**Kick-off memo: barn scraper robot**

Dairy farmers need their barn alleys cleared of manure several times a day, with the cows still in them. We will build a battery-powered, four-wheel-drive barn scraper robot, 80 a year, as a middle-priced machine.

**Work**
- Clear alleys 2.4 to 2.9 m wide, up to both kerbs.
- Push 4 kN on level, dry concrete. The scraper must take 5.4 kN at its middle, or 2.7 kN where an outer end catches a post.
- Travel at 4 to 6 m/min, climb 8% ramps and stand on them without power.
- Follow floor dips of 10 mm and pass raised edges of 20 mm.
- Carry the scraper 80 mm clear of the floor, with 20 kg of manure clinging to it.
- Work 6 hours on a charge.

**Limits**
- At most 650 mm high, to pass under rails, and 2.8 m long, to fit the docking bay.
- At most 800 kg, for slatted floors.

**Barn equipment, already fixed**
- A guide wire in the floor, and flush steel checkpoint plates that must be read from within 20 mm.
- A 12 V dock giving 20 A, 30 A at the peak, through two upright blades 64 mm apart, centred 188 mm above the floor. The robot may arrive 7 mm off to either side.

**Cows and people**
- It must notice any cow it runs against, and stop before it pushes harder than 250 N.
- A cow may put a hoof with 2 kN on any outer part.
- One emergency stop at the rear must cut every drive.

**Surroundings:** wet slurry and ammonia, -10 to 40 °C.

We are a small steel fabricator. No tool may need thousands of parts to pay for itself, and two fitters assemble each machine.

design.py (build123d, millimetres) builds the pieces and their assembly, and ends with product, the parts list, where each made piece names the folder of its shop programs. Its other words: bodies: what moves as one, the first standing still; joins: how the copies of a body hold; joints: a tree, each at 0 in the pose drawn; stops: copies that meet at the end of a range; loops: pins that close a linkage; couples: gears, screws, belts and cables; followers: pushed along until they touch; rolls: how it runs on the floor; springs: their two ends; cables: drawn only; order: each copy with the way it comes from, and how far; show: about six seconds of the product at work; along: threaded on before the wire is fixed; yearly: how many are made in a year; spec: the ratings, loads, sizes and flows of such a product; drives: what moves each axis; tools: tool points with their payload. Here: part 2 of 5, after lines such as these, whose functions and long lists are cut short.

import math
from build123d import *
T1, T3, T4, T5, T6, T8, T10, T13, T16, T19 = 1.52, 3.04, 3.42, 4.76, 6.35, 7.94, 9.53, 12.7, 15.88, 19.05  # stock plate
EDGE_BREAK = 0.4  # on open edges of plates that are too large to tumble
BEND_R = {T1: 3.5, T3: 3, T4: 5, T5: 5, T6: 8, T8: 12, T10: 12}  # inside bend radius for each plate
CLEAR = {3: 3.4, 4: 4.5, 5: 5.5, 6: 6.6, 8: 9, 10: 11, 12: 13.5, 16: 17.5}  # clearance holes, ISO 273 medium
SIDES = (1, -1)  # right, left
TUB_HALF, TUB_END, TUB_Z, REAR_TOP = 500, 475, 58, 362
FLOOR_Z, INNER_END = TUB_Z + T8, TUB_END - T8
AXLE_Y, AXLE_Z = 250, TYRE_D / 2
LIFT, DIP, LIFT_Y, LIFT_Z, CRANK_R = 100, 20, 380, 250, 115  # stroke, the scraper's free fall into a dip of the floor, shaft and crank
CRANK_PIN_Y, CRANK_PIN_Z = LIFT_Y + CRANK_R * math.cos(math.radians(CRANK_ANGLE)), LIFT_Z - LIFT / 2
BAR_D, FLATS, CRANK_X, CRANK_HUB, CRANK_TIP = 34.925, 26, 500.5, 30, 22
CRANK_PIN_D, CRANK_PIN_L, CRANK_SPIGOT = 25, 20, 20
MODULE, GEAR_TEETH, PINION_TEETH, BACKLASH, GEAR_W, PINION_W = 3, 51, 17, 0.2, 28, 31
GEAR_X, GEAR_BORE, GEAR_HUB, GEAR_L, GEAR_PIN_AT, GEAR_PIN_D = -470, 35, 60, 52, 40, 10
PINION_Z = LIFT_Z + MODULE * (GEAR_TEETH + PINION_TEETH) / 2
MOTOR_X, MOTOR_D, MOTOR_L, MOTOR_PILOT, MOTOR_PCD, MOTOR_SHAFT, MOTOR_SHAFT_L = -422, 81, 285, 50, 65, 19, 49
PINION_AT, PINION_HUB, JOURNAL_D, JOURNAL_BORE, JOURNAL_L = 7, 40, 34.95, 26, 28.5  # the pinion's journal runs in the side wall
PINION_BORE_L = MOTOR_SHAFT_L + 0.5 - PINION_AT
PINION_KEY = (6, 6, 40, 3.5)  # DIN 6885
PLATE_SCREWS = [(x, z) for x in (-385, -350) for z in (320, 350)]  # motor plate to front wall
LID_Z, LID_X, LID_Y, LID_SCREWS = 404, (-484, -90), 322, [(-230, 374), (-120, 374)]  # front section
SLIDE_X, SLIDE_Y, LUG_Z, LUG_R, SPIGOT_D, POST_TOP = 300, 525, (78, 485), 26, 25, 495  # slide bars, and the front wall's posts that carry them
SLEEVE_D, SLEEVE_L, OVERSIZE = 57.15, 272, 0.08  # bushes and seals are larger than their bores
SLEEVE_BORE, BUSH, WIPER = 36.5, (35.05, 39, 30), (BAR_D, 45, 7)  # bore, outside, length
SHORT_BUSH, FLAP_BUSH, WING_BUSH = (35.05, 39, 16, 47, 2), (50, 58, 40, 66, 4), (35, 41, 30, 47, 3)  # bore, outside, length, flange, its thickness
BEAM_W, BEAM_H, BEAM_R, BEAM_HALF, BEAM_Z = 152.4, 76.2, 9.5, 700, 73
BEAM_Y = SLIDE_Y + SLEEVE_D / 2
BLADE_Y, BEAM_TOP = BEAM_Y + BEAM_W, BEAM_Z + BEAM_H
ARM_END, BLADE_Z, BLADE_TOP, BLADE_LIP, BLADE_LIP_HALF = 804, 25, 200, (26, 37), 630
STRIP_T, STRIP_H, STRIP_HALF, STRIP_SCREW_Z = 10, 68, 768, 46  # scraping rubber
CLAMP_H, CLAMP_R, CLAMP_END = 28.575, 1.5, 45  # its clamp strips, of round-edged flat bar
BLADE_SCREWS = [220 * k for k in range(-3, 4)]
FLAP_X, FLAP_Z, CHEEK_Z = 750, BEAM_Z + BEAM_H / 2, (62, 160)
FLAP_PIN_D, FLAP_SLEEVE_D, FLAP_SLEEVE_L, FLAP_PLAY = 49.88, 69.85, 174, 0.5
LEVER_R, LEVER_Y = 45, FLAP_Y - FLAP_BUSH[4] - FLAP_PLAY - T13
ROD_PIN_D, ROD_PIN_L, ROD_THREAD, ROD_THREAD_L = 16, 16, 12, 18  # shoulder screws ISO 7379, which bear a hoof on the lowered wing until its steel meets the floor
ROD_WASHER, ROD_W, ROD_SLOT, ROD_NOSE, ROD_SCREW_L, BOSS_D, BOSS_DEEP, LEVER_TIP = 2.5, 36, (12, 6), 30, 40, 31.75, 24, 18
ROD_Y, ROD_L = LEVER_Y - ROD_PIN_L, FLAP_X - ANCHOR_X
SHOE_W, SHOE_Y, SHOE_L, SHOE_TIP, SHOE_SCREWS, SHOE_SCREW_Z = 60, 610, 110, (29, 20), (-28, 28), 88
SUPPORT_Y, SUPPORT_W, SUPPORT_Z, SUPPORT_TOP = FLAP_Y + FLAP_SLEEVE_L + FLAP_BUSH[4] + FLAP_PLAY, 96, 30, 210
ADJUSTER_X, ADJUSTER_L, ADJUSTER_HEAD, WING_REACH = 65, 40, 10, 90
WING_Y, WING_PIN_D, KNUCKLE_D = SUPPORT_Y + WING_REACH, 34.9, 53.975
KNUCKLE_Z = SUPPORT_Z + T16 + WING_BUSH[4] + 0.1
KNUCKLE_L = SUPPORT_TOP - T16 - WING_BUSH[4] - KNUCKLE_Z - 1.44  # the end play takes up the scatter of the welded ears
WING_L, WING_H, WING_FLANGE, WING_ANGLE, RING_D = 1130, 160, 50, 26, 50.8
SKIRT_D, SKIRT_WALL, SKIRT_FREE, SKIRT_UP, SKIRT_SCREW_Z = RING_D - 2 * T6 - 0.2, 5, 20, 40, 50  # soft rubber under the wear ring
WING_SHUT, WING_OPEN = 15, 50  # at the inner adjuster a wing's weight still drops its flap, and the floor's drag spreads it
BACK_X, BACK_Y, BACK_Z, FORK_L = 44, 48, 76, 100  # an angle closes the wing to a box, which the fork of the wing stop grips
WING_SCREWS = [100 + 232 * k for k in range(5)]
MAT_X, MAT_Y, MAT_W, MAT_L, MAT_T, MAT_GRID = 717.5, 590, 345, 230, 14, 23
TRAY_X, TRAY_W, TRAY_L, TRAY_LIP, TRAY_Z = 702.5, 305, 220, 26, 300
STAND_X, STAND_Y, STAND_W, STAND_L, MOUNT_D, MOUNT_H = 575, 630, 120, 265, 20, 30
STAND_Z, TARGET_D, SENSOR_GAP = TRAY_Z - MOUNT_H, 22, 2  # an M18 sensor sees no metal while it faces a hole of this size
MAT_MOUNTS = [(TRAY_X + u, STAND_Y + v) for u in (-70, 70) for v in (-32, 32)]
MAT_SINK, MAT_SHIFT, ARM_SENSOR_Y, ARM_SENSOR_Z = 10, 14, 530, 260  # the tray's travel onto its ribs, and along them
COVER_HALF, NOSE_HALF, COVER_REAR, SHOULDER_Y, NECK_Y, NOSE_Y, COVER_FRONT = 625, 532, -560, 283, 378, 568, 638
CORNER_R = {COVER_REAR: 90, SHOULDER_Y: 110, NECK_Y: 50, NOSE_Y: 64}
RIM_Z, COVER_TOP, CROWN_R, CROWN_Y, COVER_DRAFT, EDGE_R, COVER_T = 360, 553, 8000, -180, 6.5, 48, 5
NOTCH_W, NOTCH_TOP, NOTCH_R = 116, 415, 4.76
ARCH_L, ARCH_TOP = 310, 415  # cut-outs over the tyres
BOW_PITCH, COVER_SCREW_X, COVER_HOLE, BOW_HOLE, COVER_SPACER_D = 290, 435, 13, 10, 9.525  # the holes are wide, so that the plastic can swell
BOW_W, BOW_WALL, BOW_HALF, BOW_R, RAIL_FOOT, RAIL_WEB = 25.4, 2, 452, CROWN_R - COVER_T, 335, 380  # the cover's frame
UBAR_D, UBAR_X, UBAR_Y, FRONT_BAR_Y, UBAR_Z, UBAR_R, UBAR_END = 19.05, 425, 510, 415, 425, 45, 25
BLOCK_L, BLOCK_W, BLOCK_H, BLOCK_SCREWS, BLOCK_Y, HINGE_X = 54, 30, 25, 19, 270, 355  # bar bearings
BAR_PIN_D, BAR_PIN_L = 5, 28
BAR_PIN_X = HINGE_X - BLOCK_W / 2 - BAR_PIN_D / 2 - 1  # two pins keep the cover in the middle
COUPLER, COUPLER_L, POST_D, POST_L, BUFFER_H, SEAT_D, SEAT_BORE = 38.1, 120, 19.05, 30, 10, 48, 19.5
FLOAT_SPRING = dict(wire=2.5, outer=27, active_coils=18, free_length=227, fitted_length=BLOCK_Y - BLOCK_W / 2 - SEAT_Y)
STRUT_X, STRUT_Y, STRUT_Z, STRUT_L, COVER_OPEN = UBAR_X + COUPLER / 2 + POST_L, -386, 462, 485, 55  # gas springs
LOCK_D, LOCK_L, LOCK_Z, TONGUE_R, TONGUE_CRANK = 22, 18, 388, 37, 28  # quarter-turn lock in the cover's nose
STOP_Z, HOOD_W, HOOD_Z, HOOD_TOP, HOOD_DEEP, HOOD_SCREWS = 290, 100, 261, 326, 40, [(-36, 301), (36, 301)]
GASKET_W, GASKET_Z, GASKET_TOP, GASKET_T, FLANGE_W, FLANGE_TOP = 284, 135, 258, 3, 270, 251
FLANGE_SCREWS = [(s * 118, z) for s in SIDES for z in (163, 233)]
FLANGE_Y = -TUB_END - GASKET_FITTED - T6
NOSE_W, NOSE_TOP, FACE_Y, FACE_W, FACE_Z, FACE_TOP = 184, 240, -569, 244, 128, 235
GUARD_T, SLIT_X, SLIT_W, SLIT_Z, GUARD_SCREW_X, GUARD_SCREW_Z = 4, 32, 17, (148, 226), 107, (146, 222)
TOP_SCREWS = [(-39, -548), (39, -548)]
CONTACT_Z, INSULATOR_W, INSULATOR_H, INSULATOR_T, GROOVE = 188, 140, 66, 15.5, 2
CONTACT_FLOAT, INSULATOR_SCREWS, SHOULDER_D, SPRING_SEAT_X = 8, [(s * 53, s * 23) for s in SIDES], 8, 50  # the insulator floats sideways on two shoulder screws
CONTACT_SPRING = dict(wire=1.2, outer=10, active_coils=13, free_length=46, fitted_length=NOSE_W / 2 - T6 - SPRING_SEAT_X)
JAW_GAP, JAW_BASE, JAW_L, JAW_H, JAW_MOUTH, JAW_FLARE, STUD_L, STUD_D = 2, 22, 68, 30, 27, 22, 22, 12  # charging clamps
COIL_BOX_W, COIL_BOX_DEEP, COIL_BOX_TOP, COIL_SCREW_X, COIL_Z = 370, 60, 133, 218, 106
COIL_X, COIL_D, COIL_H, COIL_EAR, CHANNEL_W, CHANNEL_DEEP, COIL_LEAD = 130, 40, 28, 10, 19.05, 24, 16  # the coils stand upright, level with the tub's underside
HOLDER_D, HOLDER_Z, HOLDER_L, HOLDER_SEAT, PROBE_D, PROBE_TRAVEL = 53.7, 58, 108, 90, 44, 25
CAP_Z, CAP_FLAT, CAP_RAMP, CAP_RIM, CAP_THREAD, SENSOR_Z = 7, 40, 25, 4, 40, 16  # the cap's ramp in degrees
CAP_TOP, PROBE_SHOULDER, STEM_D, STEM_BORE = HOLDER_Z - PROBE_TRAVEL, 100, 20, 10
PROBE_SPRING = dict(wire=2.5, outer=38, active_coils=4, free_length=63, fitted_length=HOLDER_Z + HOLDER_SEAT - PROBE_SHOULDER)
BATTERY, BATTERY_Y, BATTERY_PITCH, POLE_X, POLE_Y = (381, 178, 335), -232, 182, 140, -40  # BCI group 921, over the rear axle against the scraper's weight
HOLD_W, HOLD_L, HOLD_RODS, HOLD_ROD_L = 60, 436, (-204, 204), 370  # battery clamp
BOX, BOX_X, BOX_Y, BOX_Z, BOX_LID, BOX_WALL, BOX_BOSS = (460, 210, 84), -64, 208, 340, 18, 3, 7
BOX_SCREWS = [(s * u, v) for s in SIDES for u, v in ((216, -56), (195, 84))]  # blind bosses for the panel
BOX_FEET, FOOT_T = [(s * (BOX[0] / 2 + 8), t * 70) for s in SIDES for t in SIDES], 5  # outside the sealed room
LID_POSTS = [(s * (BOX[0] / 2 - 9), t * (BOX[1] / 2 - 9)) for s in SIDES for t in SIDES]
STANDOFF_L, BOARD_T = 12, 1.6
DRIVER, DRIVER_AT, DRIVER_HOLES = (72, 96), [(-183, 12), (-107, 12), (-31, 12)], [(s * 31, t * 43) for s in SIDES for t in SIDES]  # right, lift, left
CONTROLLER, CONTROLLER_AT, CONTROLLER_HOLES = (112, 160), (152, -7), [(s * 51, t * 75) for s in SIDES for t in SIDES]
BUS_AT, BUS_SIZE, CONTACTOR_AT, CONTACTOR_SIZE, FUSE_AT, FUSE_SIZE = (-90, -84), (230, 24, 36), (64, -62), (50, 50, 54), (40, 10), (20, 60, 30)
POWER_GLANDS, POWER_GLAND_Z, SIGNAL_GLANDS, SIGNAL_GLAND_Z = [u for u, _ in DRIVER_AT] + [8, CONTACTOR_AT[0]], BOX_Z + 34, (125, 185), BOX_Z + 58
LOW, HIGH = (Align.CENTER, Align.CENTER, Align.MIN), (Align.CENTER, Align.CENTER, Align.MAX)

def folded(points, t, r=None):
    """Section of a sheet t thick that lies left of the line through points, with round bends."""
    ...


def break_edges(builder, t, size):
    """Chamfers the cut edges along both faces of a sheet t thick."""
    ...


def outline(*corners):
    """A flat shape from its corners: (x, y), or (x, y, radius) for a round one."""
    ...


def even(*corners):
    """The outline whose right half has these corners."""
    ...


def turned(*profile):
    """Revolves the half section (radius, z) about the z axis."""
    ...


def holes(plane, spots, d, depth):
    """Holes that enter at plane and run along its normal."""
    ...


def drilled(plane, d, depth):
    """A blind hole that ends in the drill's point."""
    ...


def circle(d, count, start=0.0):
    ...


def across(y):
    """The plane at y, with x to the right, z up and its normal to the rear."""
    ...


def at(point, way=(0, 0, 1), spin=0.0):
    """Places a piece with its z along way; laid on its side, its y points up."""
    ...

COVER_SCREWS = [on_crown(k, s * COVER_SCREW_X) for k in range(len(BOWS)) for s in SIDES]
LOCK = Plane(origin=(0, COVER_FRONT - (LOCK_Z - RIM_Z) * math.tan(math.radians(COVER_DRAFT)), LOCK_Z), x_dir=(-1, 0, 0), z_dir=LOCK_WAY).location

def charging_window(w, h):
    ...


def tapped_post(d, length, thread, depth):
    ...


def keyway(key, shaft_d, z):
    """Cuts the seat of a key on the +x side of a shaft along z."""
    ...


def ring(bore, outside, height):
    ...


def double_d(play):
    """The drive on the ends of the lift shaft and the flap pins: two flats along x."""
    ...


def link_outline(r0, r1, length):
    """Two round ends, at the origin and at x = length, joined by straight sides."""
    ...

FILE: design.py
def involute_teeth(teeth):
    """Spur gear outline, 20 degrees, with a tooth on +x."""
    pitch = MODULE * teeth / 2
    base, root, tip = pitch * math.cos(math.radians(20)), pitch - 1.25 * MODULE, pitch + MODULE
    roll = lambda r: math.sqrt((r / base) ** 2 - 1) - math.acos(base / r)
    half = lambda r: (math.pi * MODULE / 2 - BACKLASH) / (2 * pitch) + roll(pitch) - roll(max(r, base))
    start = max(base, root)
    with BuildSketch(mode=Mode.PRIVATE) as shape:
        with BuildLine():
            for k in range(teeth):
                on = lambda r, s, n=0: Vector(r, 0).rotate(Axis.Z, math.degrees(s * half(r)) + 360 * (k + n) / teeth)
                for s in SIDES:
                    Spline(*[on(start + (tip - start) * f, s) for f in (0, 0.1, 0.3, 0.6, 1)])
                    if start > root:
                        Line(on(root, s), on(start, s))
                RadiusArc(on(tip, -1), on(tip, 1), -tip)
                RadiusArc(on(root, 1), on(root, -1, 1), -root)
        make_face()
    return shape.sketch


def make_lift_gear():
    with BuildPart() as gear:
        extrude(involute_teeth(GEAR_TEETH), GEAR_W)
        turned((0, GEAR_W), (GEAR_HUB / 2 + 2, GEAR_W), (GEAR_HUB / 2, GEAR_W + 2), (GEAR_HUB / 2, GEAR_L), (0, GEAR_L))
        holes(Plane.XY, [(0, 0)], GEAR_BORE, GEAR_L)
        holes(Plane.XZ.offset(-GEAR_HUB), [(0, GEAR_PIN_AT)], GEAR_PIN_D, 2 * GEAR_HUB)
    return gear.part


def make_lift_pinion():
    """From its hub on the motor's shaft to its journal in the side wall; the screw that holds it goes in through the journal."""
    r, end = JOURNAL_D / 2, PINION_BORE_L + JOURNAL_L
    with BuildPart() as pinion:
        Cylinder(PINION_HUB / 2, PINION_BORE_L - PINION_W, align=LOW)
        extrude(Plane.XY.offset(PINION_BORE_L - PINION_W) * involute_teeth(PINION_TEETH), PINION_W)
        turned((JOURNAL_BORE / 2, PINION_BORE_L), (r, PINION_BORE_L), (r, end - 1), (r - 1, end), (JOURNAL_BORE / 2, end))
        holes(Plane.XY, [(0, 0)], MOTOR_SHAFT + 0.02, PINION_BORE_L)
        Box(MOTOR_SHAFT / 2 + 2.8, PINION_KEY[0], PINION_BORE_L, align=(Align.MIN, Align.CENTER, Align.MIN), mode=Mode.SUBTRACT)
    return pinion.part


def make_lift_motor():
    """Flange on z = 0, shaft along +z."""
    r = MOTOR_D / 2
    with BuildPart() as motor:
        turned((MOTOR_SHAFT / 2 + 3.05, -30), (MOTOR_SHAFT / 2 + 3.05, 5), (MOTOR_PILOT / 2, 5), (MOTOR_PILOT / 2, 0), (r, 0), (r, -105), (r - 2, -105), (r - 2, -235),
               (r - 6, -235), (r - 6, -MOTOR_L, 3), (0, -MOTOR_L), (0, -30))
        holes(Plane.XY.offset(-14), circle(MOTOR_PCD, 4, 45), 6, 14)
    return motor.part


def make_lift_motor_shaft():
    r = MOTOR_SHAFT / 2
    with BuildPart() as shaft:
        turned((0, -29.9), (r + 3, -29.9), (r + 3, PINION_AT), (r, PINION_AT), (r, MOTOR_SHAFT_L - 0.5), (r - 0.5, MOTOR_SHAFT_L), (3, MOTOR_SHAFT_L), (3, MOTOR_SHAFT_L - 18),
               (0, MOTOR_SHAFT_L - 18))
        keyway(PINION_KEY, MOTOR_SHAFT, PINION_AT + PINION_BORE_L / 2)
    return shaft.part


def make_motor_plate():
    with BuildPart() as plate:
        extrude(folded([(-328, INNER_END), (MOTOR_X - T10, INNER_END), (MOTOR_X - T10, LIFT_Y - 48)], T10).moved(Pos(0, 0, PINION_Z - 48)), 94)
        holes(Plane.YZ.offset(MOTOR_X - T10), [(LIFT_Y, PINION_Z)], MOTOR_PILOT + 0.3, T10)
        holes(Plane.YZ.offset(MOTOR_X - T10), [(LIFT_Y + u, PINION_Z + v) for u, v in circle(MOTOR_PCD, 4, 45)], CLEAR[6], T10)
        holes(across(INNER_END), PLATE_SCREWS, 10, T10)
    return plate.part


def make_front_section():
    edge = T3 + BEND_R[T3]
    with BuildPart() as lid:
        extrude(Plane.YZ.offset(LID_X[0]) * folded([(INNER_END - edge - 3, LID_Z), (LID_Y, LID_Z), (LID_Y, LID_Z - 60)], T3), LID_X[1] - LID_X[0])
        extrude(Plane.YZ.offset(LID_SCREWS[0][0] - 25) * folded([(INNER_END, LID_Z - 48), (INNER_END, LID_Z), (LID_Y + 30, LID_Z)], T3), LID_X[1] - LID_SCREWS[0][0] + 25)
        holes(across(INNER_END), LID_SCREWS, 8.7, T3)  # for clinch nuts M6
    return lid.part


SLIDE_L, SPIGOT_L = LUG_Z[1] - LUG_Z[0] - 1, T13 + 0.5


def make_slide_bar():
    """Its spigot is longer than the lug is thick: the bolt keeps it in, and does not pull it square."""
    r, s = BAR_D / 2, SPIGOT_D / 2
    with BuildPart() as bar:
        turned((6, -SPIGOT_L), (s - 1, -SPIGOT_L), (s, 1 - SPIGOT_L), (s, 0), (r - 0.5, 0), (r, 0.5), (r, SLIDE_L - 1), (r - 1, SLIDE_L), (0, SLIDE_L), (0, 26 - SPIGOT_L),
               (6, 26 - SPIGOT_L))
    return bar.part


def make_end_washer():
    return ring(CLEAR[12], 37, T6)


def bushed_tube(d, bore, length):
    with BuildPart() as tube:
        turned((bore / 2 + 0.5, 0), (d / 2 - 0.5, 0), (d / 2, 0.5), (d / 2, length - 0.5), (d / 2 - 0.5, length), (bore / 2 + 0.5, length), (bore / 2, length - 0.5),
               (bore / 2, 0.5))
    return tube.part


def make_guide_sleeve():
    """A bush and a wiper at each end, and grease between them."""
    r, wiper, bush = SLEEVE_D / 2, WIPER[1] / 2, BUSH[1] / 2
    end = [(r, 0.5), (r - 0.5, 0), (wiper + 0.5, 0), (wiper, 0.5), (wiper, WIPER[2]), (bush + 0.5, WIPER[2]), (bush, WIPER[2] + 0.5), (bush, WIPER[2] + BUSH[2]),
           (SLEEVE_BORE / 2, WIPER[2] + BUSH[2])]
    with BuildPart() as sleeve:
        turned(*end, *[(x, SLEEVE_L - z) for x, z in end[::-1]])
        holes(Plane.YZ, [(0, SLEEVE_L / 2)], 8, r)
    return sleeve.part


def make_flap_sleeve():
    tube = bushed_tube(FLAP_SLEEVE_D, FLAP_BUSH[1], FLAP_SLEEVE_L)
    with BuildPart() as sleeve:
        add(tube)
        holes(across(FLAP_SLEEVE_D / 2), [(0, FLAP_SLEEVE_L / 2)], 8, FLAP_SLEEVE_D / 2)  # for the grease nipple
    return sleeve.part


def plain_bush(bore, od, length):
    """Goes in along -z."""
    r = (od + OVERSIZE) / 2
    with BuildPart() as bush:
        turned((bore / 2, -length), (r - 0.4, -length), (r, 1.2 - length), (r, 0), (bore / 2 + 0.5, 0), (bore / 2, -0.5))
    return bush.part


def make_sleeve_wiper():
    r, o, w = WIPER[0] / 2, (WIPER[1] + OVERSIZE) / 2, WIPER[2]
    with BuildPart() as wiper:
        turned((r + 1, -w), (o - 0.5, -w), (o, 0.8 - w), (o, 0), (o - 1, 0), (o - 1, -4), (r + 2.4, -4), (r + 0.8, 0), (r, 0), (r, -0.8), (r + 1, -4))
    return wiper.part


def flanged_bush(bore, od, length, flange, t):
    r = (od + OVERSIZE) / 2
    with BuildPart() as bush:
        turned((bore / 2, t - length), (r - 0.6, t - length), (r, t - length + 1.2), (r, 0), (flange / 2, 0), (flange / 2, t), (bore / 2 + 0.5, t),
               (bore / 2, t - 0.5))
    return bush.part


# ---- Scraper

def make_beam():
    with BuildPart() as beam:
        with BuildSketch(Plane.YZ):
            RectangleRounded(BEAM_W, BEAM_H, BEAM_R)
            RectangleRounded(BEAM_W - 2 * T5, BEAM_H - 2 * T5, BEAM_R - T5, mode=Mode.SUBTRACT)
        extrude(amount=BEAM_HALF, both=True)
        holes(Plane.XY.offset(BEAM_H / 2 - T5), [(0, 0)], 8, T5)  # vents it in welding, and is plugged afterwards
    return beam.part


def make_beam_cap():
    with BuildPart() as cap:
        extrude(even((BEAM_W / 2 - 3, 3 - BEAM_H / 2, 7), (BEAM_W / 2 - 3, BEAM_H / 2 - 3, 7)), T6)
    return cap.part


def make_blade():
    face = Plane.XZ.offset(-T6)
    with BuildPart() as blade:
        extrude(Plane.YZ * folded([(BLADE_LIP[0], BLADE_TOP + BLADE_LIP[1]), (0, BLADE_TOP), (0, BLADE_Z)], T6), BLADE_LIP_HALF, both=True)
        extrude(face * even((ARM_END, BLADE_Z, 6), (ARM_END, BLADE_TOP - 15, 20)), T6)
        holes(face, [(s * FLAP_X, FLAP_Z) for s in SIDES], FLAP_SLEEVE_D + 0.4, T6)
        holes(face, [(x, STRIP_SCREW_Z) for x in BLADE_SCREWS], CLEAR[8], T6)
    return blade.part


def rubber_strip(shape, screws):
    """Slots let the strip be lowered as it wears."""
    with BuildPart() as strip:
        extrude(shape, STRIP_T)
        with BuildSketch():
            with Locations(*[(x, STRIP_SCREW_Z + 5) for x in screws]):
                SlotCenterToCenter(10, CLEAR[8], rotation=90)
        extrude(amount=STRIP_T, mode=Mode.SUBTRACT)
    return strip.part


def clamp_strip(screws):
    with BuildPart() as strip:
        with BuildSketch(Plane.YZ.offset(screws[0] - CLAMP_END)):
            RectangleRounded(CLAMP_H, T8, CLAMP_R, align=(Align.CENTER, Align.MIN))
        extrude(amount=screws[-1] - screws[0] + 2 * CLAMP_END)
        holes(Plane.XY, [(x, 0) for x in screws], 8, T8)
    return strip.part


def make_blade_rubber():
    return rubber_strip(even((STRIP_HALF, 0), (STRIP_HALF, STRIP_H)), BLADE_SCREWS)


def make_blade_clamp():
    return clamp_strip(BLADE_SCREWS)


def make_gusset():
    with BuildPart() as gusset:
        extrude(outline((0, 0), (BEAM_W - 20, 0), (BEAM_W - 20, 12), (18, 100), (0, 100)), T13)
    return gusset.part


def make_lift_slide():
    """The greased bar under which a lift pin travels. It only lies on the pin, so the lowered scraper follows the floor."""
    top, tip = CRANK_PIN_Z + CRANK_PIN_D / 2 - BEAM_TOP, CRANK_PIN_Y - BEAM_Y - 21
    with BuildPart() as slide:
        extrude(outline((10, 0), (100, 0), (100, 14), (30, top + 30, 15), (tip, top + 30, 8), (tip, top, 3), (10, top, 12)), T13)
    return slide.part


def make_arm_cheek():
    lo, hi = CHEEK_Z[0] - FLAP_Z, CHEEK_Z[1] - FLAP_Z
    with BuildPart() as cheek:
        extrude(outline((-115, -24, 4), (-50, lo, 15), (ARM_END - FLAP_X, lo), (ARM_END - FLAP_X, hi), (-50, hi, 15), (-115, 24, 4)), T6)
        holes(Plane.XY, [(0, 0)], FLAP_SLEEVE_D + 0.4, T6)
    return cheek.part


def make_arm_end():
    with BuildPart() as end:
        extrude(outline((BEAM_Y, CHEEK_Z[0]), (BLADE_Y, CHEEK_Z[0]), (BLADE_Y, CHEEK_Z[1]), (BEAM_Y, CHEEK_Z[1])).moved(Pos(-SHOE_Y, 0)), T13)
        holes(Plane.XY, [(v, SHOE_SCREW_Z) for v in SHOE_SCREWS], 12, T13)
    return end.part


def make_shoe():
    with BuildPart() as shoe:
        extrude(Plane.YZ * folded([(-SHOE_L / 2 - SHOE_TIP[0] - 12, SHOE_TIP[1] + 8), (-SHOE_L / 2, 0), (SHOE_L / 2 - 6, 0), (SHOE_L / 2 + SHOE_TIP[0] + 6, SHOE_TIP[1] + 8)],
                                  T10), SHOE_W / 2, both=True)
    return shoe.part


def make_shoe_leg():
    with BuildPart() as leg:
        extrude(even((SHOE_L / 2 - 14, T10), (SHOE_L / 2 - 4, 60), (SHOE_L / 2 - 4, SHOE_SCREW_Z + 36, 12)), T8)
        with BuildSketch():
            with Locations(*[(v, SHOE_SCREW_Z + 5) for v in SHOE_SCREWS]):
                SlotCenterToCenter(16, CLEAR[12], rotation=90)
        extrude(amount=T8, mode=Mode.SUBTRACT)
    return leg.part


def make_mat_stand():
    w, h = STAND_W / 2, STAND_Z - BEAM_TOP
    with BuildPart() as stand:
        extrude(Plane.YZ * folded([(w, 0), (w, h), (-w, h), (-w, 0)], T5), STAND_L)
        extrude(Plane.XZ * outline((BEAM_HALF - STAND_X - 8, 0), (STAND_L, 0), (STAND_L, h - 36), (BEAM_HALF - STAND_X - 8, 22)), w, both=True, mode=Mode.SUBTRACT)
        holes(Plane.XY.offset(h - T5), [(x - STAND_X, y - STAND_Y) for x, y in MAT_MOUNTS], CLEAR[6], T5)
    return stand.part


def make_mat_rib():
    """Takes the tray when a cow treads on the mat. The middle one of three carries the arm's sensor."""
    reach, top, leg = TRAY_L / 2 - T3 - MAT_SHIFT, TRAY_Z - MAT_SINK, STAND_Y - STAND_W / 2
    with BuildPart() as rib:
        extrude(outline((MAT_Y - reach, top, 3), (MAT_Y + reach, top, 3), (MAT_Y + reach, STAND_Z), (leg, STAND_Z, 4), (leg, STAND_Z - 38), (ARM_SENSOR_Y - 10, STAND_Z - 38, 10),
                        (MAT_Y - reach, ARM_SENSOR_Z, 10)), T6)
        holes(Plane.XY, [(ARM_SENSOR_Y, ARM_SENSOR_Z)], 18, T6)
    return rib.part


def make_mat_target():
    """Hangs under the tray. The arm's sensor looks at its hole, and sees steel when the mat is pushed or trodden on."""
    with BuildPart() as target:
        extrude(even((25, -25, 6), (25, TRAY_Z - ARM_SENSOR_Z)), T3)
        holes(Plane.XY, [(0, 0)], TARGET_D, T3)
    return target.part


def make_mat_tray(edge_break=EDGE_BREAK):
    w = TRAY_L / 2
    with BuildPart() as tray:
        extrude(Plane.YZ * folded([(w, T3 - TRAY_LIP), (w, T3), (-w, T3), (-w, T3 - TRAY_LIP)], T3), TRAY_W / 2, both=True)
        break_edges(tray, T3, edge_break)
        holes(Plane.XY, [(x - TRAY_X, y - MAT_Y) for x, y in MAT_MOUNTS], CLEAR[6], T3)
    return tray.part


def make_arm_mat():
    with BuildPart() as mat:
        extrude(even((MAT_W / 2, -MAT_L / 2, 12), (MAT_W / 2, MAT_L / 2, 12)), MAT_T)
        with Locations((0, 0, MAT_T)):
            with GridLocations(MAT_GRID, 0, round(MAT_W / MAT_GRID) - 1, 1):
                Box(4, MAT_L, 3, align=HIGH, mode=Mode.SUBTRACT)
            with GridLocations(0, MAT_GRID, 1, round(MAT_L / MAT_GRID) - 1):
                Box(MAT_W, 4, 3, align=HIGH, mode=Mode.SUBTRACT)
        holes(Plane.XY, [(s * (x - MAT_X), y - MAT_Y) for s in SIDES for x, y in MAT_MOUNTS], 14, 6)  # room for the screw heads, on either arm
    return mat.part


FLAP_PIN_L, FLAP_DRIVE_L = SUPPORT_Y + T19 + 12 - LEVER_Y - 0.4, T13 - 0.4


def make_flap_pin():
    r, drive = FLAP_PIN_D / 2, BAR_D / 2
    with BuildPart() as pin:
        turned((6, 0), (drive - 1, 0), (drive, 1), (drive, FLAP_DRIVE_L), (r - 1, FLAP_DRIVE_L), (r, FLAP_DRIVE_L + 1), (r, FLAP_PIN_L - 1), (r - 1, FLAP_PIN_L), (0, FLAP_PIN_L),
               (0, 26), (6, 26))
        with Locations((FLATS / 2 + 5, 0), (-FLATS / 2 - 5, 0)):
            Box(10, BAR_D, FLAP_DRIVE_L, align=LOW, mode=Mode.SUBTRACT)
    return pin.part


def make_flap_lever():
    with BuildPart() as lever:
        extrude(link_outline(CRANK_HUB, LEVER_TIP, LEVER_R), T13)
        extrude(double_d(0.25), T13, mode=Mode.SUBTRACT)
        holes(Plane.XY, [(LEVER_R, 0)], ROD_THREAD, T13)
    return lever.part


def make_tie_rod(edge_break=EDGE_BREAK):
    """It only pulls, by the tip of the screw in its nose, which sets its length. The slot lets a wing ride up over a bump."""
    w, end = ROD_W / 2, ROD_L + ROD_NOSE
    with BuildPart() as rod:
        extrude(outline((-w, -w, 12), (end, -w, 3), (end, w, 3), (-w, w, 12)), T13)
        break_edges(rod, T13, edge_break)
        holes(Plane.XY, [(0, 0)], ROD_PIN_D + 0.1, T13)
        with BuildSketch():
            with Locations((ROD_L + (ROD_SLOT[1] - ROD_SLOT[0]) / 2, 0)):
                SlotCenterToCenter(sum(ROD_SLOT), ROD_PIN_D + 0.4)
        extrude(amount=T13, mode=Mode.SUBTRACT)
        holes(Plane.YZ.offset(ROD_L), [(0, T13 / 2)], 8, ROD_NOSE)
    return rod.part


def make_hinge_support():
    """The flap pin is welded on the front only; the back stays flat for the flange of the bush."""
    w, wide = SUPPORT_W / 2, ADJUSTER_X + 20
    with BuildPart() as support:
        extrude(even((w, SUPPORT_Z, 3), (w, SUPPORT_Z + 25, 10), (wide, FLAP_Z - 20, 10), (wide, FLAP_Z + 20, 10), (w, SUPPORT_TOP - 35, 10), (w, SUPPORT_TOP, 3)), T19)
        holes(Plane.XY, [(0, FLAP_Z)], FLAP_PIN_D + 0.4, T19)
        holes(Plane.XY, [(s * ADJUSTER_X, FLAP_Z) for s in SIDES], 16, T19)
    return support.part


def make_hinge_ear():
    """A pair is welded on a mandrel, which keeps their holes in line."""
    w = SUPPORT_W / 2 - 6
    with BuildPart() as ear:
        extrude(even((w, T19), (w, 52), (28, WING_REACH + 34, 26)), T16)
        holes(Plane.XY, [(0, WING_REACH)], WING_PIN_D + 0.4, T16)
    return ear.part


CLIP_T, CLIP_GROOVE, CLIP_SLOT, CLIP_AT = 1.5, 33, 1.6, SUPPORT_Z - SUPPORT_TOP - 0.8  # circlip DIN 471 35 x 1.5
WING_PIN_L, WING_GREASE_AT = 4.8 - CLIP_AT, -52


def make_wing_pin():
    r, groove = WING_PIN_D / 2, CLIP_GROOVE / 2
    with BuildPart() as pin:
        turned((0, -WING_PIN_L), (r - 1, -WING_PIN_L), (r, 1 - WING_PIN_L), (r, CLIP_AT - CLIP_SLOT), (groove, CLIP_AT - CLIP_SLOT), (groove, CLIP_AT), (r, CLIP_AT),
               (r, 0), (22, 0), (22, 5), (21, 6), (4, 6), (4, -4), (3.5, -4), (3.5, WING_GREASE_AT - 4), (0, WING_GREASE_AT - 6.1))
        holes(Plane.YZ, [(0, WING_GREASE_AT)], 4, r)
    return pin.part


def make_wing_knuckle():
    return bushed_tube(KNUCKLE_D, WING_BUSH[1], KNUCKLE_L)


def make_right_wing(edge_break=EDGE_BREAK):
    """From the hinge at the origin along +y; its flange points outward."""
    root, end, web, half = KNUCKLE_D / 2, WING_L - RING_D, Plane.YZ.offset(-T5 / 2), T10 / 2 + 0.2
    with BuildPart() as wing:
        extrude(across(root) * folded([(WING_FLANGE - T5 / 2, WING_H), (-T5 / 2, WING_H), (-T5 / 2, BLADE_Z)], T5, 8), root - end)
        extrude(web * outline((end, BLADE_Z), (WING_L - 15, BLADE_Z, 6), (WING_L - 15, WING_H - 18, 6), (end, WING_H - 18)), T5)  # lies beside the wear ring
        extrude(web * outline((root, BLADE_Z), (52, BLADE_Z), (52, KNUCKLE_Z + 3, 6), (root, KNUCKLE_Z + 3)), T5, mode=Mode.SUBTRACT)
        extrude(web * outline((root, FLAP_Z - half), (BACK_Y, FLAP_Z - half), (BACK_Y, FLAP_Z + half), (root, FLAP_Z + half)), T5, mode=Mode.SUBTRACT)
        break_edges(wing, T5, edge_break)
        holes(web, [(y, STRIP_SCREW_Z) for y in WING_SCREWS], CLEAR[8], T5)
    return wing.part


def make_left_wing(edge_break=EDGE_BREAK):
    return mirror(make_right_wing(edge_break), Plane.YZ)


BACK_L = WING_L - RING_D - BACK_Y


def make_wing_back():
    with BuildPart() as back:
        extrude(Plane.XZ * folded([(T5 / 2, BACK_Z), (BACK_X, BACK_Z), (BACK_X, WING_H - T5)], T4), BACK_L / 2, both=True)
    return back.part


def make_wing_stop():
    """Two ears that meet the inner and the outer adjuster, and a fork that is welded to both walls of the wing."""
    d, reach, end, inside, outside = WING_REACH - ADJUSTER_L - ADJUSTER_HEAD, ADJUSTER_X + 20, BACK_Y + FORK_L, -T5 / 2 - 0.2, BACK_X + 0.2
    on = lambda u, v, angle: tuple(Vector(u, v - d).rotate(Axis.Z, angle))[:2]
    with BuildPart() as stop:
        extrude(outline((*on(-reach, 0, WING_SHUT), 6), (*on(d * math.tan(math.radians(WING_OPEN - WING_SHUT) / 2), 0, WING_SHUT), d), (*on(reach, 0, WING_OPEN), 6),
                        (outside + 12, end, 4), (outside, end), (outside, BACK_Y), (inside, BACK_Y), (inside, end), (inside - 12, end, 4), (-44, 18, 20),
                        (*on(-reach, 25, WING_SHUT), 10)), T10)
        holes(Plane.XY, [(0, 0)], KNUCKLE_D + 0.3, T10)
    return stop.part


def make_wear_ring():
    tube = ring(RING_D - 2 * T6, RING_D, WING_H - BLADE_Z)
    with BuildPart() as wear:
        add(tube)
        holes(Plane.XZ, [(0, SKIRT_SCREW_Z - BLADE_Z)], 8, RING_D)  # for the skirt's set screw
    return wear.part


def make_ring_skirt():
    """As wide as the wear ring, so it sweeps up to the kerb at any angle of the wing; its thin wall folds over an edge in the floor."""
    r, spigot, top = RING_D / 2, SKIRT_D / 2, BLADE_Z + SKIRT_UP
    with BuildPart() as skirt:
        turned((r - SKIRT_WALL, 0), (r, 0), (r, BLADE_Z), (spigot, BLADE_Z), (spigot, top), (0, top), (0, SKIRT_FREE), (r - SKIRT_WALL, SKIRT_FREE))
    return skirt.part


def make_wing_rubber():
    """Its tongues close the gaps under the hinge and beside the ring's skirt."""
    end = WING_L - RING_D - 2
    return rubber_strip(outline((10 - WING_REACH, 0), (end + 6, 0), (end + 6, 20), (end, 20), (end, STRIP_H), (52, STRIP_H), (52, 20, 6), (10 - WING_REACH, 20)), WING_SCREWS)


def make_wing_clamp():
    return clamp_strip(WING_SCREWS)


# ---- Cover

def cover_body(inset):
    side = [(COVER_HALF, COVER_REAR), (COVER_HALF, SHOULDER_Y), (NOSE_HALF, NECK_Y), (NOSE_HALF, NOSE_Y)]
    with BuildPart() as body:
        with BuildSketch(Plane.XY.offset(RIM_Z)) as plan:
            with BuildLine():
                Polyline(*[(-x, y) for x, y in side[::-1]], *side)
                ThreePointArc(side[-1], (0, COVER_FRONT), (-NOSE_HALF, NOSE_Y))
            make_face()
            for y, r in CORNER_R.items():
                fillet(plan.vertices().filter_by_position(Axis.Y, y - 0.1, y + 0.1), r)
            if inset:
                offset(amount=-inset)
        extrude(amount=COVER_TOP - RIM_Z, taper=COVER_DRAFT)
        with Locations(Location((0, CROWN_Y, COVER_TOP - CROWN_R), (-90, 0, 0))):
            Sphere(CROWN_R - inset, mode=Mode.INTERSECT)
        fillet(body.faces().filter_by(GeomType.SPHERE).edges(), EDGE_R - inset)
    return body.part


def make_cover():
    outside, inside = cover_body(0), cover_body(COVER_T)
    with BuildPart() as cover:
        add(outside)
        add(inside, mode=Mode.SUBTRACT)
        extrude(across(COVER_REAR + 30) * even((NOTCH_W / 2, RIM_Z - 1), (NOTCH_W / 2, NOTCH_TOP, NOTCH_R)), 40, mode=Mode.SUBTRACT)
        for t in SIDES:
            extrude(Plane.YZ * Pos(t * AXLE_Y, 0) * even((ARCH_L / 2, RIM_Z - 1), (ARCH_L / 2, ARCH_TOP)), COVER_HALF + 1, both=True, mode=Mode.SUBTRACT)
        for place, d in [(p, COVER_HOLE) for p in COVER_SCREWS] + [(LOCK, LOCK_D + 0.5)]:
            with Locations(place):
                Cylinder(d / 2, 4 * COVER_T, mode=Mode.SUBTRACT)
    return cover.part


BOW_ANGLE = math.degrees(BOW_HALF / BOW_R)


def make_cover_bow():
    """Square tube, rolled to the cover's crown; the middle of its top lies at the origin."""
    centre = Axis((0, 0, -BOW_R), (0, 1, 0))
    along = lambda angle: Pos(centre.position) * Rot(0, angle, 0) * Pos(0, 0, BOW_R - BOW_W / 2)
    with BuildPart() as bow:
        with BuildSketch(Plane(along(-BOW_ANGLE) * Plane.YZ.location)):
            RectangleRounded(BOW_W, BOW_W, 2 * BOW_WALL)
            RectangleRounded(BOW_W - 2 * BOW_WALL, BOW_W - 2 * BOW_WALL, BOW_WALL, mode=Mode.SUBTRACT)
        revolve(axis=centre, revolution_arc=2 * BOW_ANGLE)
        with Locations(*[along(s * math.degrees(COVER_SCREW_X / BOW_R)) for s in SIDES]):
            Cylinder(CLEAR[6] / 2, 2 * BOW_W, mode=Mode.SUBTRACT)
            Cylinder(BOW_HOLE / 2, BOW_W, align=LOW, mode=Mode.SUBTRACT)
    return bow.part


def make_cover_spacer():
    """Stands on the bow's lower wall, so that the screw crushes neither the tube nor the plastic."""
    return ring(CLEAR[6], COVER_SPACER_D, BOW_W - BOW_WALL + COVER_T)


def bent_bar(reach, pins=()):
    with BuildPart() as bar:
        with BuildLine() as path:
            FilletPolyline((UBAR_X, UBAR_END), (UBAR_X, reach), (-UBAR_X, reach), (-UBAR_X, UBAR_END), radius=UBAR_R)
        with BuildSketch(Plane(origin=(UBAR_X, UBAR_END, 0), z_dir=(0, 1, 0))):
            Circle(UBAR_D / 2)
        sweep(path=path.line)
        if pins:
            holes(Plane.XY.offset(-UBAR_D), [(x, reach) for x in pins], BAR_PIN_D, 2 * UBAR_D)
    return bar.part


def make_u_bar():
    """At the rear; the cover hinges on it."""
    return bent_bar(UBAR_Y, (-BAR_PIN_X, BAR_PIN_X))

def make_front_bar():
    return bent_bar(FRONT_BAR_Y)


def make_spring_seat():
    return ring(SEAT_BORE, SEAT_D, T3)


def make_bar_bearing():
    """Half of a split bearing, with its joint face on z = 0 and the bar along y."""
    with BuildPart() as half:
        Box(BLOCK_L, BLOCK_W, BLOCK_H, align=LOW)
        holes(across(BLOCK_W / 2), [(0, 0)], UBAR_D + 0.3, BLOCK_W)
        holes(Plane.XY, [(s * BLOCK_SCREWS, 0) for s in SIDES], CLEAR[8], BLOCK_H)
    return half.part


def make_bearing_plate():
    """Spreads the screws' force over a bearing's plastic."""
    with BuildPart() as plate:
        extrude(even((BLOCK_L / 2 + 1, -BLOCK_W / 2, 3), (BLOCK_L / 2 + 1, BLOCK_W / 2, 3)), T3)
        holes(Plane.XY, [(s * BLOCK_SCREWS, 0) for s in SIDES], CLEAR[8], T3)
    return plate.part


def make_bar_coupler():
    with BuildPart() as coupler:
        Box(COUPLER, COUPLER_L, COUPLER)
        for s in SIDES:
            drilled(at((0, s * COUPLER_L / 2, 0), (0, -s, 0)), 19.45, COUPLER_L / 2 - UBAR_END)
            holes(Plane.XY, [(0, s * (COUPLER_L / 2 - 20))], 8, COUPLER)
        drilled(Plane.YZ.offset(-COUPLER / 2).location, TARGET_D, 16)  # the cover's sensor looks at this hole
    return coupler.part


def make_strut_post():
    return tapped_post(POST_D, POST_L, 6, 15)


def make_right_rail():
    """The bows lie on its curved upper edge."""
    foot, rear, front, outside = UBAR_Z + BLOCK_H, -UBAR_Y - BLOCK_SCREWS - 10.5, FRONT_BAR_Y + BLOCK_SCREWS + 10.5, RAIL_WEB + T5
    web = Plane.YZ.offset(RAIL_WEB)
    with BuildPart() as rail:
        extrude(across(front) * folded([(RAIL_FOOT, foot), (outside, foot), (outside, COVER_TOP)], T5), front - rear)
        with BuildSketch(Plane.YZ):
            with Locations((CROWN_Y, COVER_TOP - CROWN_R)):
                Circle(math.sqrt((BOW_R - BOW_W) ** 2 - outside ** 2))
        extrude(amount=outside, mode=Mode.INTERSECT)
        extrude(web * outline((rear, foot + 25), (rear + 45, foot + 70), (rear, foot + 70)), T5, mode=Mode.SUBTRACT)
        holes(Plane.XY.offset(foot), [(HINGE_X, y + t * BLOCK_SCREWS) for y in (FRONT_BAR_Y, -UBAR_Y) for t in SIDES], 10.5, T5)  # for weld nuts M8
    return rail.part


def make_left_rail():
    return mirror(make_right_rail(), Plane.YZ)


def make_strut_ear():
    """Reaches from the rail's web to the gas spring, whose screw lies on z = 0."""
    root, top, bend = RAIL_WEB + T5, 28, STRUT_X - T5 - BEND_R[T5] - 3
    with BuildPart() as ear:
        extrude(Plane.XZ * folded([(STRUT_X, -13), (STRUT_X, top), (root, top)], T5), 14, both=True)
        extrude(Plane.XY.offset(top - T5) * outline((root, -50), (root + 8, -50), (bend, -14), (bend, 14), (root + 8, 50), (root, 50)), T5)
        holes(Plane.YZ.offset(STRUT_X - T5), [(0, 0)], 6, T5)
    return ear.part


def make_lock_body():
    with BuildPart() as body:
        turned((7.05, -LOCK_L), (LOCK_D / 2, -LOCK_L), (LOCK_D / 2, 0), (14, 0), (14, 4, 2), (7.05, 4))
    return body.part


def make_lock_plug():
    """A square key turns it."""
    with BuildPart() as plug:
        turned((0, -LOCK_L - 0.2), (7, -LOCK_L - 0.2), (7, 3), (0, 3))
        with Locations((0, 0, 3)):
            Box(7, 7, 8, align=HIGH, mode=Mode.SUBTRACT)
    return plug.part


def make_lock_tongue():
    """It stands upright when locked, so that lifting the cover can't turn it."""
    root, tip = -LOCK_L - 0.2, -LOCK_L - 0.2 - TONGUE_CRANK
    with BuildPart() as tongue:
        extrude(Plane.YZ * folded([(TONGUE_R, tip), (19, tip), (19, root), (-9, root)], 4, 2), 9, both=True)
    return tongue.part


def strut_eye():
    with BuildPart() as eye:
        extrude(link_outline(8, 5, 16), 5, both=True)
        holes(Plane.XY.offset(-5), [(0, 0)], 8.1, 10)
    return eye.part


def make_strut_tube():
    eye = strut_eye()
    with BuildPart() as tube:
        add(eye)
        with Locations(Plane.YZ.offset(20)):
            Cylinder(9, 242, align=LOW)
        holes(Plane.YZ.offset(26), [(0, 0)], 8.2, 236)
    return tube.part


def make_strut_rod():
    eye = strut_eye()
    with BuildPart() as rod:
        add(eye)
        with Locations(Plane.YZ.offset(12)):
            Cylinder(4, 245, align=LOW)
    return rod.part


def make_mat_mount():
    with BuildPart() as mount:
        turned((0, -18), (3, -18), (3, 0), (MOUNT_D / 2, 0), (MOUNT_D / 2, MOUNT_H), (3, MOUNT_H), (3, MOUNT_H - 8), (0, MOUNT_H - 8))
    return mount.part


def make_buffer():
    with BuildPart() as buffer:
        turned((0, -T8), (3, -T8), (3, 0), (10, 0), (10, BUFFER_H, 2), (0, BUFFER_H))
    return buffer.part


def coil_spring(spring):
    return ring(spring["outer"] - 2 * spring["wire"], spring["outer"], spring["fitted_length"])


def make_centring_spring():
    return coil_spring(FLOAT_SPRING)


# ---- Rear plate

def make_stop_hood():
    """Its back lies on y = 0."""
    w, edge = HOOD_W / 2, T3 + BEND_R[T3]
    with BuildPart() as hood:
        extrude(Plane.XY.offset(HOOD_Z) * folded([(w, -HOOD_DEEP), (w, 0), (-w, 0), (-w, -HOOD_DEEP)], T3), HOOD_TOP - edge - 1 - HOOD_Z)
        extrude(Plane.YZ * folded([(0, HOOD_Z), (0, HOOD_TOP), (-HOOD_DEEP, HOOD_TOP)], T3), w - edge - 1, both=True)
        holes(Plane.XZ, HOOD_SCREWS, CLEAR[8], T3)
        holes(Plane.XZ, [(0, STOP_Z)], 22.3, T3)  # panel hole of IEC 60947-5-1
    return hood.part


def make_stop_body():
    with BuildPart() as body:
        turned((0, -13), (11, -13), (11, 0), (14.75, 0), (14.75, 11, 1.2), (9.15, 11), (9.15, 5), (0, 5))
    return body.part


def make_stop_head():
    with BuildPart() as head:
        turned((0, 10), (9, 10), (9, 20), (16.5, 20, 1.5), (16.5, 36, 9), (0, 36))
    return head.part


def make_stop_contacts():
    with BuildPart() as contacts:
        with Locations((0, 0, -13)):
            Box(29.5, 29.5, 6, align=HIGH)
            Box(20, 38, 34, align=HIGH)
    return contacts.part


def make_charging_gasket():
    with BuildPart() as gasket:
        extrude(even((GASKET_W / 2, GASKET_Z, 2), (GASKET_W / 2, GASKET_TOP, 2)), GASKET_T)
        extrude(Pos(0, CONTACT_Z) * charging_window(160, 56), GASKET_T, mode=Mode.SUBTRACT)
        holes(Plane.XY, FLANGE_SCREWS, CLEAR[8], GASKET_T)
    return gasket.part


def make_charging_flange():
    with BuildPart() as flange:
        extrude(even((FLANGE_W / 2, GASKET_Z, 6), (FLANGE_W / 2, FLANGE_TOP, 6)), T6)
        extrude(Pos(0, CONTACT_Z) * charging_window(100, 22), T6, mode=Mode.SUBTRACT)
        holes(Plane.XY, FLANGE_SCREWS, CLEAR[8], T6)
        holes(Plane.XY, [(x, CONTACT_Z + v) for x, v in INSULATOR_SCREWS], 6, T6)
    return flange.part


def make_charging_nose():
    w = NOSE_W / 2
    with BuildPart() as nose:
        extrude(Plane.XZ * folded([(w, GASKET_Z + 3), (w, NOSE_TOP), (-w, NOSE_TOP), (-w, GASKET_Z + 3)], T6), FLANGE_Y - FACE_Y)
        holes(Plane.XY.offset(NOSE_TOP - T6), [(x, y - FLANGE_Y) for x, y in TOP_SCREWS], 6, T6)
    return nose.part


def make_nose_face():
    with BuildPart() as face:
        extrude(even((FACE_W / 2, FACE_Z, 8), (FACE_W / 2, FACE_TOP, 8)), T8)
        extrude(Pos(0, CONTACT_Z - 3) * charging_window(164, 78), T8, mode=Mode.SUBTRACT)
        holes(Plane.XY, [(s * GUARD_SCREW_X, z) for s in SIDES for z in GUARD_SCREW_Z], 8, T8)
    return face.part


def make_splash_guard():
    # flat sheet that its screws hold bent; the shop sets the bend over a form
    face, back = FACE_Y - T8, FLANGE_Y - 3
    with BuildPart() as guard:
        extrude(Plane.YZ * folded([(face, FACE_Z), (face, NOSE_TOP), (back, NOSE_TOP)], GUARD_T, GUARD_T), FACE_W / 2 - 1, both=True)
        extrude(even((FACE_W / 2, face - 10), (FACE_W / 2, FACE_Y + 5), (NOSE_W / 2, FACE_Y + 45), (NOSE_W / 2, back)), NOSE_TOP + GUARD_T, mode=Mode.INTERSECT)
        with BuildSketch(across(face)):  # slits for the dock's blades
            with Locations(*[(s * SLIT_X, sum(SLIT_Z) / 2) for s in SIDES]):
                SlotOverall(SLIT_Z[1] - SLIT_Z[0], SLIT_W, rotation=90)
        extrude(amount=GUARD_T, mode=Mode.SUBTRACT)
        holes(across(face), [(s * GUARD_SCREW_X, z) for s in SIDES for z in GUARD_SCREW_Z], CLEAR[8], GUARD_T)
        holes(Plane.XY.offset(NOSE_TOP), TOP_SCREWS, CLEAR[6], GUARD_T)
    return guard.part


def make_slit_brush():
    """Its back lies on z = 0, and its bristles cross the slit at the origin."""
    h = 38
    with BuildPart() as brush:
        extrude(outline((10, -h), (24, -h), (24, h), (10, h)), 6)
        extrude(outline((-10, -h), (10, -h), (10, h), (-10, h)), 3)
    return brush.part


def make_guard_strip():
    half = (GUARD_SCREW_Z[1] - GUARD_SCREW_Z[0]) / 2
    with BuildPart() as strip:
        extrude(even((15, -half - 13, 9), (15, half + 13, 9)), T3)
        holes(Plane.XY, [(0, -half), (0, half)], CLEAR[8], T3)
    return strip.part


def make_guard_plate():
    with BuildPart() as plate:
        extrude(even((48, FACE_Y + 7, 8), (NOSE_W / 2, FACE_Y + 45, 8), (NOSE_W / 2, FLANGE_Y - 3, 3)), T3)
        holes(Plane.XY, TOP_SCREWS, CLEAR[6], T3)
    return plate.part


def make_insulator():
    with BuildPart() as block:
        Box(INSULATOR_W, INSULATOR_H, INSULATOR_T, align=LOW)
        with Locations(*[(s * SLIT_X, 0, INSULATOR_T) for s in SIDES]):  # the grooves keep the clamps upright
            Box(JAW_BASE + 0.4, INSULATOR_H, GROOVE, align=HIGH, mode=Mode.SUBTRACT)
        holes(Plane.XY, [(s * SLIT_X, 0) for s in SIDES], STUD_D + 0.2, INSULATOR_T)
        with BuildSketch():
            with Locations(*INSULATOR_SCREWS):
                SlotCenterToCenter(2 * CONTACT_FLOAT, SHOULDER_D + 0.2)
        extrude(amount=INSULATOR_T, mode=Mode.SUBTRACT)
        for s in SIDES:
            drilled(at((s * INSULATOR_W / 2, 0, INSULATOR_T / 2), (-s, 0, 0)), CONTACT_SPRING["outer"] + 0.5, INSULATOR_W / 2 - SPRING_SEAT_X)
    return block.part


def make_contact_spring():
    return coil_spring(CONTACT_SPRING)


def make_charging_clamp():
    """Sprung jaws with a flared mouth; the base lies on z = 0."""
    jaw = [(JAW_BASE / 2, 0), (JAW_BASE / 2, 16), (JAW_GAP / 2 + T1 - 0.25, JAW_L - JAW_FLARE), (JAW_MOUTH / 2, JAW_L)]
    with BuildPart() as clamp:
        extrude(Plane.XZ * folded([(-x, z) for x, z in jaw[::-1]] + jaw, T1, 3.1), JAW_H / 2, both=True)
        holes(Plane.XY, [(0, 0)], 8.4, T1)
    return clamp.part


def make_contact_nut():
    """Too long to turn between the clamp's jaws."""
    with BuildPart() as bar:
        Box(12.5, JAW_H, T10, align=LOW)
        holes(Plane.XY, [(0, 0)], 8, T10)
    return bar.part


def make_contact_spacer():
    """Reaches through the insulator, so that lug and clamp are drawn onto brass and not onto plastic."""
    r, end = STUD_D / 2, STUD_L + INSULATOR_T - GROOVE
    with BuildPart() as spacer:
        turned((4.25, 0), (7.5, 0), (7.5, STUD_L), (r, STUD_L), (r, end - 0.3), (r - 0.3, end), (4.25, end))
    return spacer.part


COIL_BOX_L, COIL_POCKET = 2 * (COIL_SCREW_X + 18), COIL_D + 0.6


def make_coil_box():
    """Plastic, so that the guide wire's field reaches the coils; its back lies on y = 0."""
    h, floor = COIL_BOX_TOP - TUB_Z, Plane.XY.offset(TUB_Z)
    with BuildPart() as box:
        extrude(floor * even((COIL_BOX_L / 2, 0), (COIL_BOX_L / 2, -COIL_EAR), (COIL_BOX_W / 2, -COIL_EAR), (COIL_BOX_W / 2, -COIL_BOX_DEEP)), h)
        holes(Plane.XZ, [(s * COIL_SCREW_X, COIL_Z) for s in SIDES], 11, COIL_EAR)  # wide, so that the plastic can swell
        with BuildSketch(Plane.XZ):  # channel for the coils' leads
            with Locations((0, COIL_Z)):
                SlotCenterToCenter(2 * COIL_X, CHANNEL_W)
        extrude(amount=CHANNEL_DEEP, mode=Mode.SUBTRACT)
        for s in SIDES:
            holes(floor, [(s * COIL_X, -COIL_BOX_DEEP / 2)], COIL_POCKET, COIL_H)
            holes(floor, [(s * COIL_X, -COIL_LEAD)], 8, COIL_Z - TUB_Z)
            drilled(floor.location * Pos(s * COIL_X, -COIL_BOX_DEEP / 2), 6, COIL_H + 18)
    return box.part


def make_guide_coil():
    """Wound about z."""
    with BuildPart() as coil:
        turned((5.5, 0), (COIL_D / 2, 0, 2), (COIL_D / 2, COIL_H, 2), (CLEAR[6] / 2, COIL_H), (CLEAR[6] / 2, 7), (5.5, 7))
    return coil.part


# ---- Sensors

def make_sensor_holder():
    """Guides the slide at its lower end and the stem at its upper one; the spring lies inside."""
    r, bore, neck = HOLDER_D / 2, PROBE_D / 2 + 0.25, STEM_D / 2 + 0.25
    with BuildPart() as holder:
        turned((bore + 0.5, 0), (r - 0.5, 0), (r, 0.5), (r, HOLDER_L - 0.5), (r - 0.5, HOLDER_L), (neck, HOLDER_L), (neck, HOLDER_SEAT), (bore, HOLDER_SEAT), (bore, 0.5))
    return holder.part


STEM_CLIP_T, STEM_GROOVE, STEM_SLOT = 1.2, 19, 1.3  # circlip DIN 471 20 x 1.2
STEM_CLIP_Z, SLIDE_FOOT = HOLDER_Z + HOLDER_L, SENSOR_Z - 1


def make_sensor_slide():
    """The wear cap is screwed onto its foot, and the sensor into it."""
    r, t, stem, groove, top = PROBE_D / 2, CAP_THREAD / 2, STEM_D / 2, STEM_GROOVE / 2, STEM_CLIP_Z + 7
    with BuildPart() as slide:
        turned((15, SLIDE_FOOT), (t - 1, SLIDE_FOOT), (t, SLIDE_FOOT + 1), (t, CAP_TOP - 3), (t - 1.1, CAP_TOP - 3), (t - 1.1, CAP_TOP), (r, CAP_TOP), (r, PROBE_SHOULDER - 1),
               (r - 1, PROBE_SHOULDER), (stem, PROBE_SHOULDER), (stem, STEM_CLIP_Z + STEM_CLIP_T - STEM_SLOT), (groove, STEM_CLIP_Z + STEM_CLIP_T - STEM_SLOT),
               (groove, STEM_CLIP_Z + STEM_CLIP_T), (stem, STEM_CLIP_Z + STEM_CLIP_T), (stem, top - 1), (stem - 1, top), (STEM_BORE / 2, top), (STEM_BORE / 2, SENSOR_Z + 68),
               (14.25, SENSOR_Z + 68), (14.25, SENSOR_Z + 58), (15, SENSOR_Z + 58))
    return slide.part


CAP_D = 2 * round(CAP_FLAT / 2 + (CAP_TOP - CAP_RIM - CAP_Z) / math.tan(math.radians(CAP_RAMP)))


def make_wear_cap():
    """A flat cone, which an edge in the floor lifts from any side."""
    r, h, t = CAP_D / 2, CAP_TOP - CAP_Z, CAP_THREAD / 2
    with BuildPart() as cap:
        turned((0, 0), (CAP_FLAT / 2, 0), (r, h - CAP_RIM), (r, h), (t, h), (t, 7.5), (t - 0.75, 7.5), (t - 0.75, 4.5), (0, 4.5))
    return cap.part


def make_sensor_spring():
    return coil_spring(PROBE_SPRING)


def proximity_sensor(d):
    """Sensing face on z = 0, body below."""
    with BuildPart() as sensor:
        turned((0, 0), (d / 2 - 0.5, 0), (d / 2, -0.5), (d / 2, -56), (4, -56), (4, -60), (0, -60))
    return sensor.part


# ---- Supply and electronics

def make_battery():
    w, l, h = BATTERY
    with BuildPart() as battery:
        extrude(even((w / 2, -l / 2, 8), (w / 2, l / 2, 8)), h)
        with Locations(*[(s * POLE_X, POLE_Y, h) for s in SIDES]):
            Cylinder(10, 6, align=LOW)
        holes(Plane.XY.offset(h - 8), [(s * POLE_X, POLE_Y) for s in SIDES], 8, 14)
        with Locations(*[(s * w / 2, 0, h - 40) for s in SIDES]):  # hand holds
            Box(36, 110, 30, mode=Mode.SUBTRACT)
    return battery.part


def make_cable_lug():
    """DIN 46235; the barrel points along -y."""
    with BuildPart() as lug:
        extrude(Rot(0, 0, -90) * link_outline(8, 5, 14), 2)
        with Locations(Plane.XZ.offset(16) * Pos(0, 5.5)):
            Cylinder(5.5, 18, align=LOW)
        holes(Plane.XY, [(0, 0)], 8.4, 2)
    return lug.part


def make_pole_boot():
    """Grips the pole's post, and covers its screw and lug."""
    tail = (Align.CENTER, Align.MAX, Align.MIN)
    with BuildPart() as boot:
        Cylinder(12, 20, align=LOW)
        Box(17.5, 38, 20, align=tail)
        holes(Plane.XY, [(0, 0)], 19.9, 18)
        Box(13.5, 38, 18, align=tail, mode=Mode.SUBTRACT)
    return boot.part


def make_battery_clamp():
    w = HOLD_W / 2
    with BuildPart() as clamp:
        extrude(Plane.YZ * folded([(-w, 28), (-w, 0), (w, 0), (w, 28)], T5), HOLD_L / 2, both=True)
        holes(Plane.XY, [(u, 0) for u in HOLD_RODS], CLEAR[8], T5)
    return clamp.part


def terminal_unit(size, screws, foot):
    """A bought block with sunk fixing holes; its cables end in clamp terminals in its sides."""
    with BuildPart() as unit:
        extrude(even((size[0] / 2, -size[1] / 2, 3), (size[0] / 2, size[1] / 2, 3)), size[2])
        holes(Plane.XY, screws, CLEAR[4], foot)
        holes(Plane.XY.offset(foot), screws, 10, size[2])
    return unit.part


BUS_SCREWS, CONTACTOR_SCREWS, FUSE_SCREWS = [(s * (BUS_SIZE[0] / 2 - 9), 0) for s in SIDES], [(-17, -17), (17, 17)], [(0, s * (FUSE_SIZE[1] / 2 - 9)) for s in SIDES]
PANEL_SCREWS = [(x + u, y + v) for (x, y), screws in ((BUS_AT, BUS_SCREWS), (CONTACTOR_AT, CONTACTOR_SCREWS), (FUSE_AT, FUSE_SCREWS)) for u, v in screws]
BOARD_SCREWS = [(x + u, y + v) for x, y in DRIVER_AT for u, v in DRIVER_HOLES] + [(CONTROLLER_AT[0] + u, CONTROLLER_AT[1] + v) for u, v in CONTROLLER_HOLES]


def box_shell(height):
    w, l = BOX[0] / 2, BOX[1] / 2
    with BuildPart() as shell:
        extrude(even((w, -l, 8), (w, l, 8)), height)
        extrude(Plane.XY.offset(BOX_WALL) * even((w - 15, BOX_WALL - l), (w - 15, 15 - l), (w - BOX_WALL, 15 - l), (w - BOX_WALL, l - 15), (w - 15, l - 15),
                                                 (w - 15, l - BOX_WALL)), height, mode=Mode.SUBTRACT)
    return shell.part


def make_box():
    shell, front = box_shell(BOX[2]), across(BOX[1] / 2)
    with BuildPart() as box:
        add(shell)
        with Locations(*[(u, v, BOX_WALL) for u, v in BOX_SCREWS]):
            Cylinder(7, BOX_BOSS, align=LOW)
        holes(Plane.XY.offset(BOX_WALL), BOX_SCREWS, 4, BOX_BOSS)
        with Locations(*BOX_FEET):
            Box(16, 24, FOOT_T, align=LOW)
        holes(Plane.XY, BOX_FEET, CLEAR[5], FOOT_T)
        holes(Plane.XY.offset(BOX[2] - 12), LID_POSTS, 4, 12)
        holes(front, [(u, POWER_GLAND_Z - BOX_Z) for u in POWER_GLANDS], 20.2, BOX_WALL)
        holes(front, [(u, SIGNAL_GLAND_Z - BOX_Z) for u in SIGNAL_GLANDS], 32.2, BOX_WALL)
    return box.part


def make_box_lid():
    shell = box_shell(BOX_LID)
    with BuildPart() as lid:
        add(shell)
        holes(Plane.XY, LID_POSTS, CLEAR[4], BOX_LID)
    return lid.part


def make_board_panel():
    w, l = BOX[0] / 2 - 6, BOX[1] / 2 - 6
    with BuildPart() as panel:
        extrude(even((w - 12, -l), (w - 12, 12 - l, 2), (w, 12 - l), (w, l - 12), (w - 12, l - 12, 2), (w - 12, l)), T6)
        holes(Plane.XY, BOX_SCREWS, CLEAR[4], T6)
        holes(Plane.XY, PANEL_SCREWS, 4, T6)
        holes(Plane.XY, BOARD_SCREWS, 4.2, T6)
    return panel.part


def bare_board(size, screws):
    with BuildPart() as board:
        Box(*size, BOARD_T, align=LOW)
        holes(Plane.XY, screws, 3.2, BOARD_T)
    return board.part


def make_driver_board():
    return bare_board(DRIVER, DRIVER_HOLES)


def make_controller_board():
    return bare_board(CONTROLLER, CONTROLLER_HOLES)


# ---- Standard parts

HEX_AF = {5: 8, 6: 10, 8: 13, 10: 16, 12: 18, 16: 24, 20: 30}


def hexagon(flats, height, z=0.0):
    with BuildSketch(mode=Mode.PRIVATE) as shape:
        RegularPolygon(flats / 2, 6, major_radius=False)
    extrude(Plane.XY.offset(z) * shape.sketch, height)


def socket(flats, top, depth):
    with BuildSketch(mode=Mode.PRIVATE) as shape:
        RegularPolygon(flats / 2, 6, major_radius=False)
    extrude(Plane.XY.offset(top) * shape.sketch, -depth, mode=Mode.SUBTRACT)


def shank(d, length):
    return (0, -length), (d / 2 - 0.6, -length), (d / 2, 0.6 - length), (d / 2, 0)
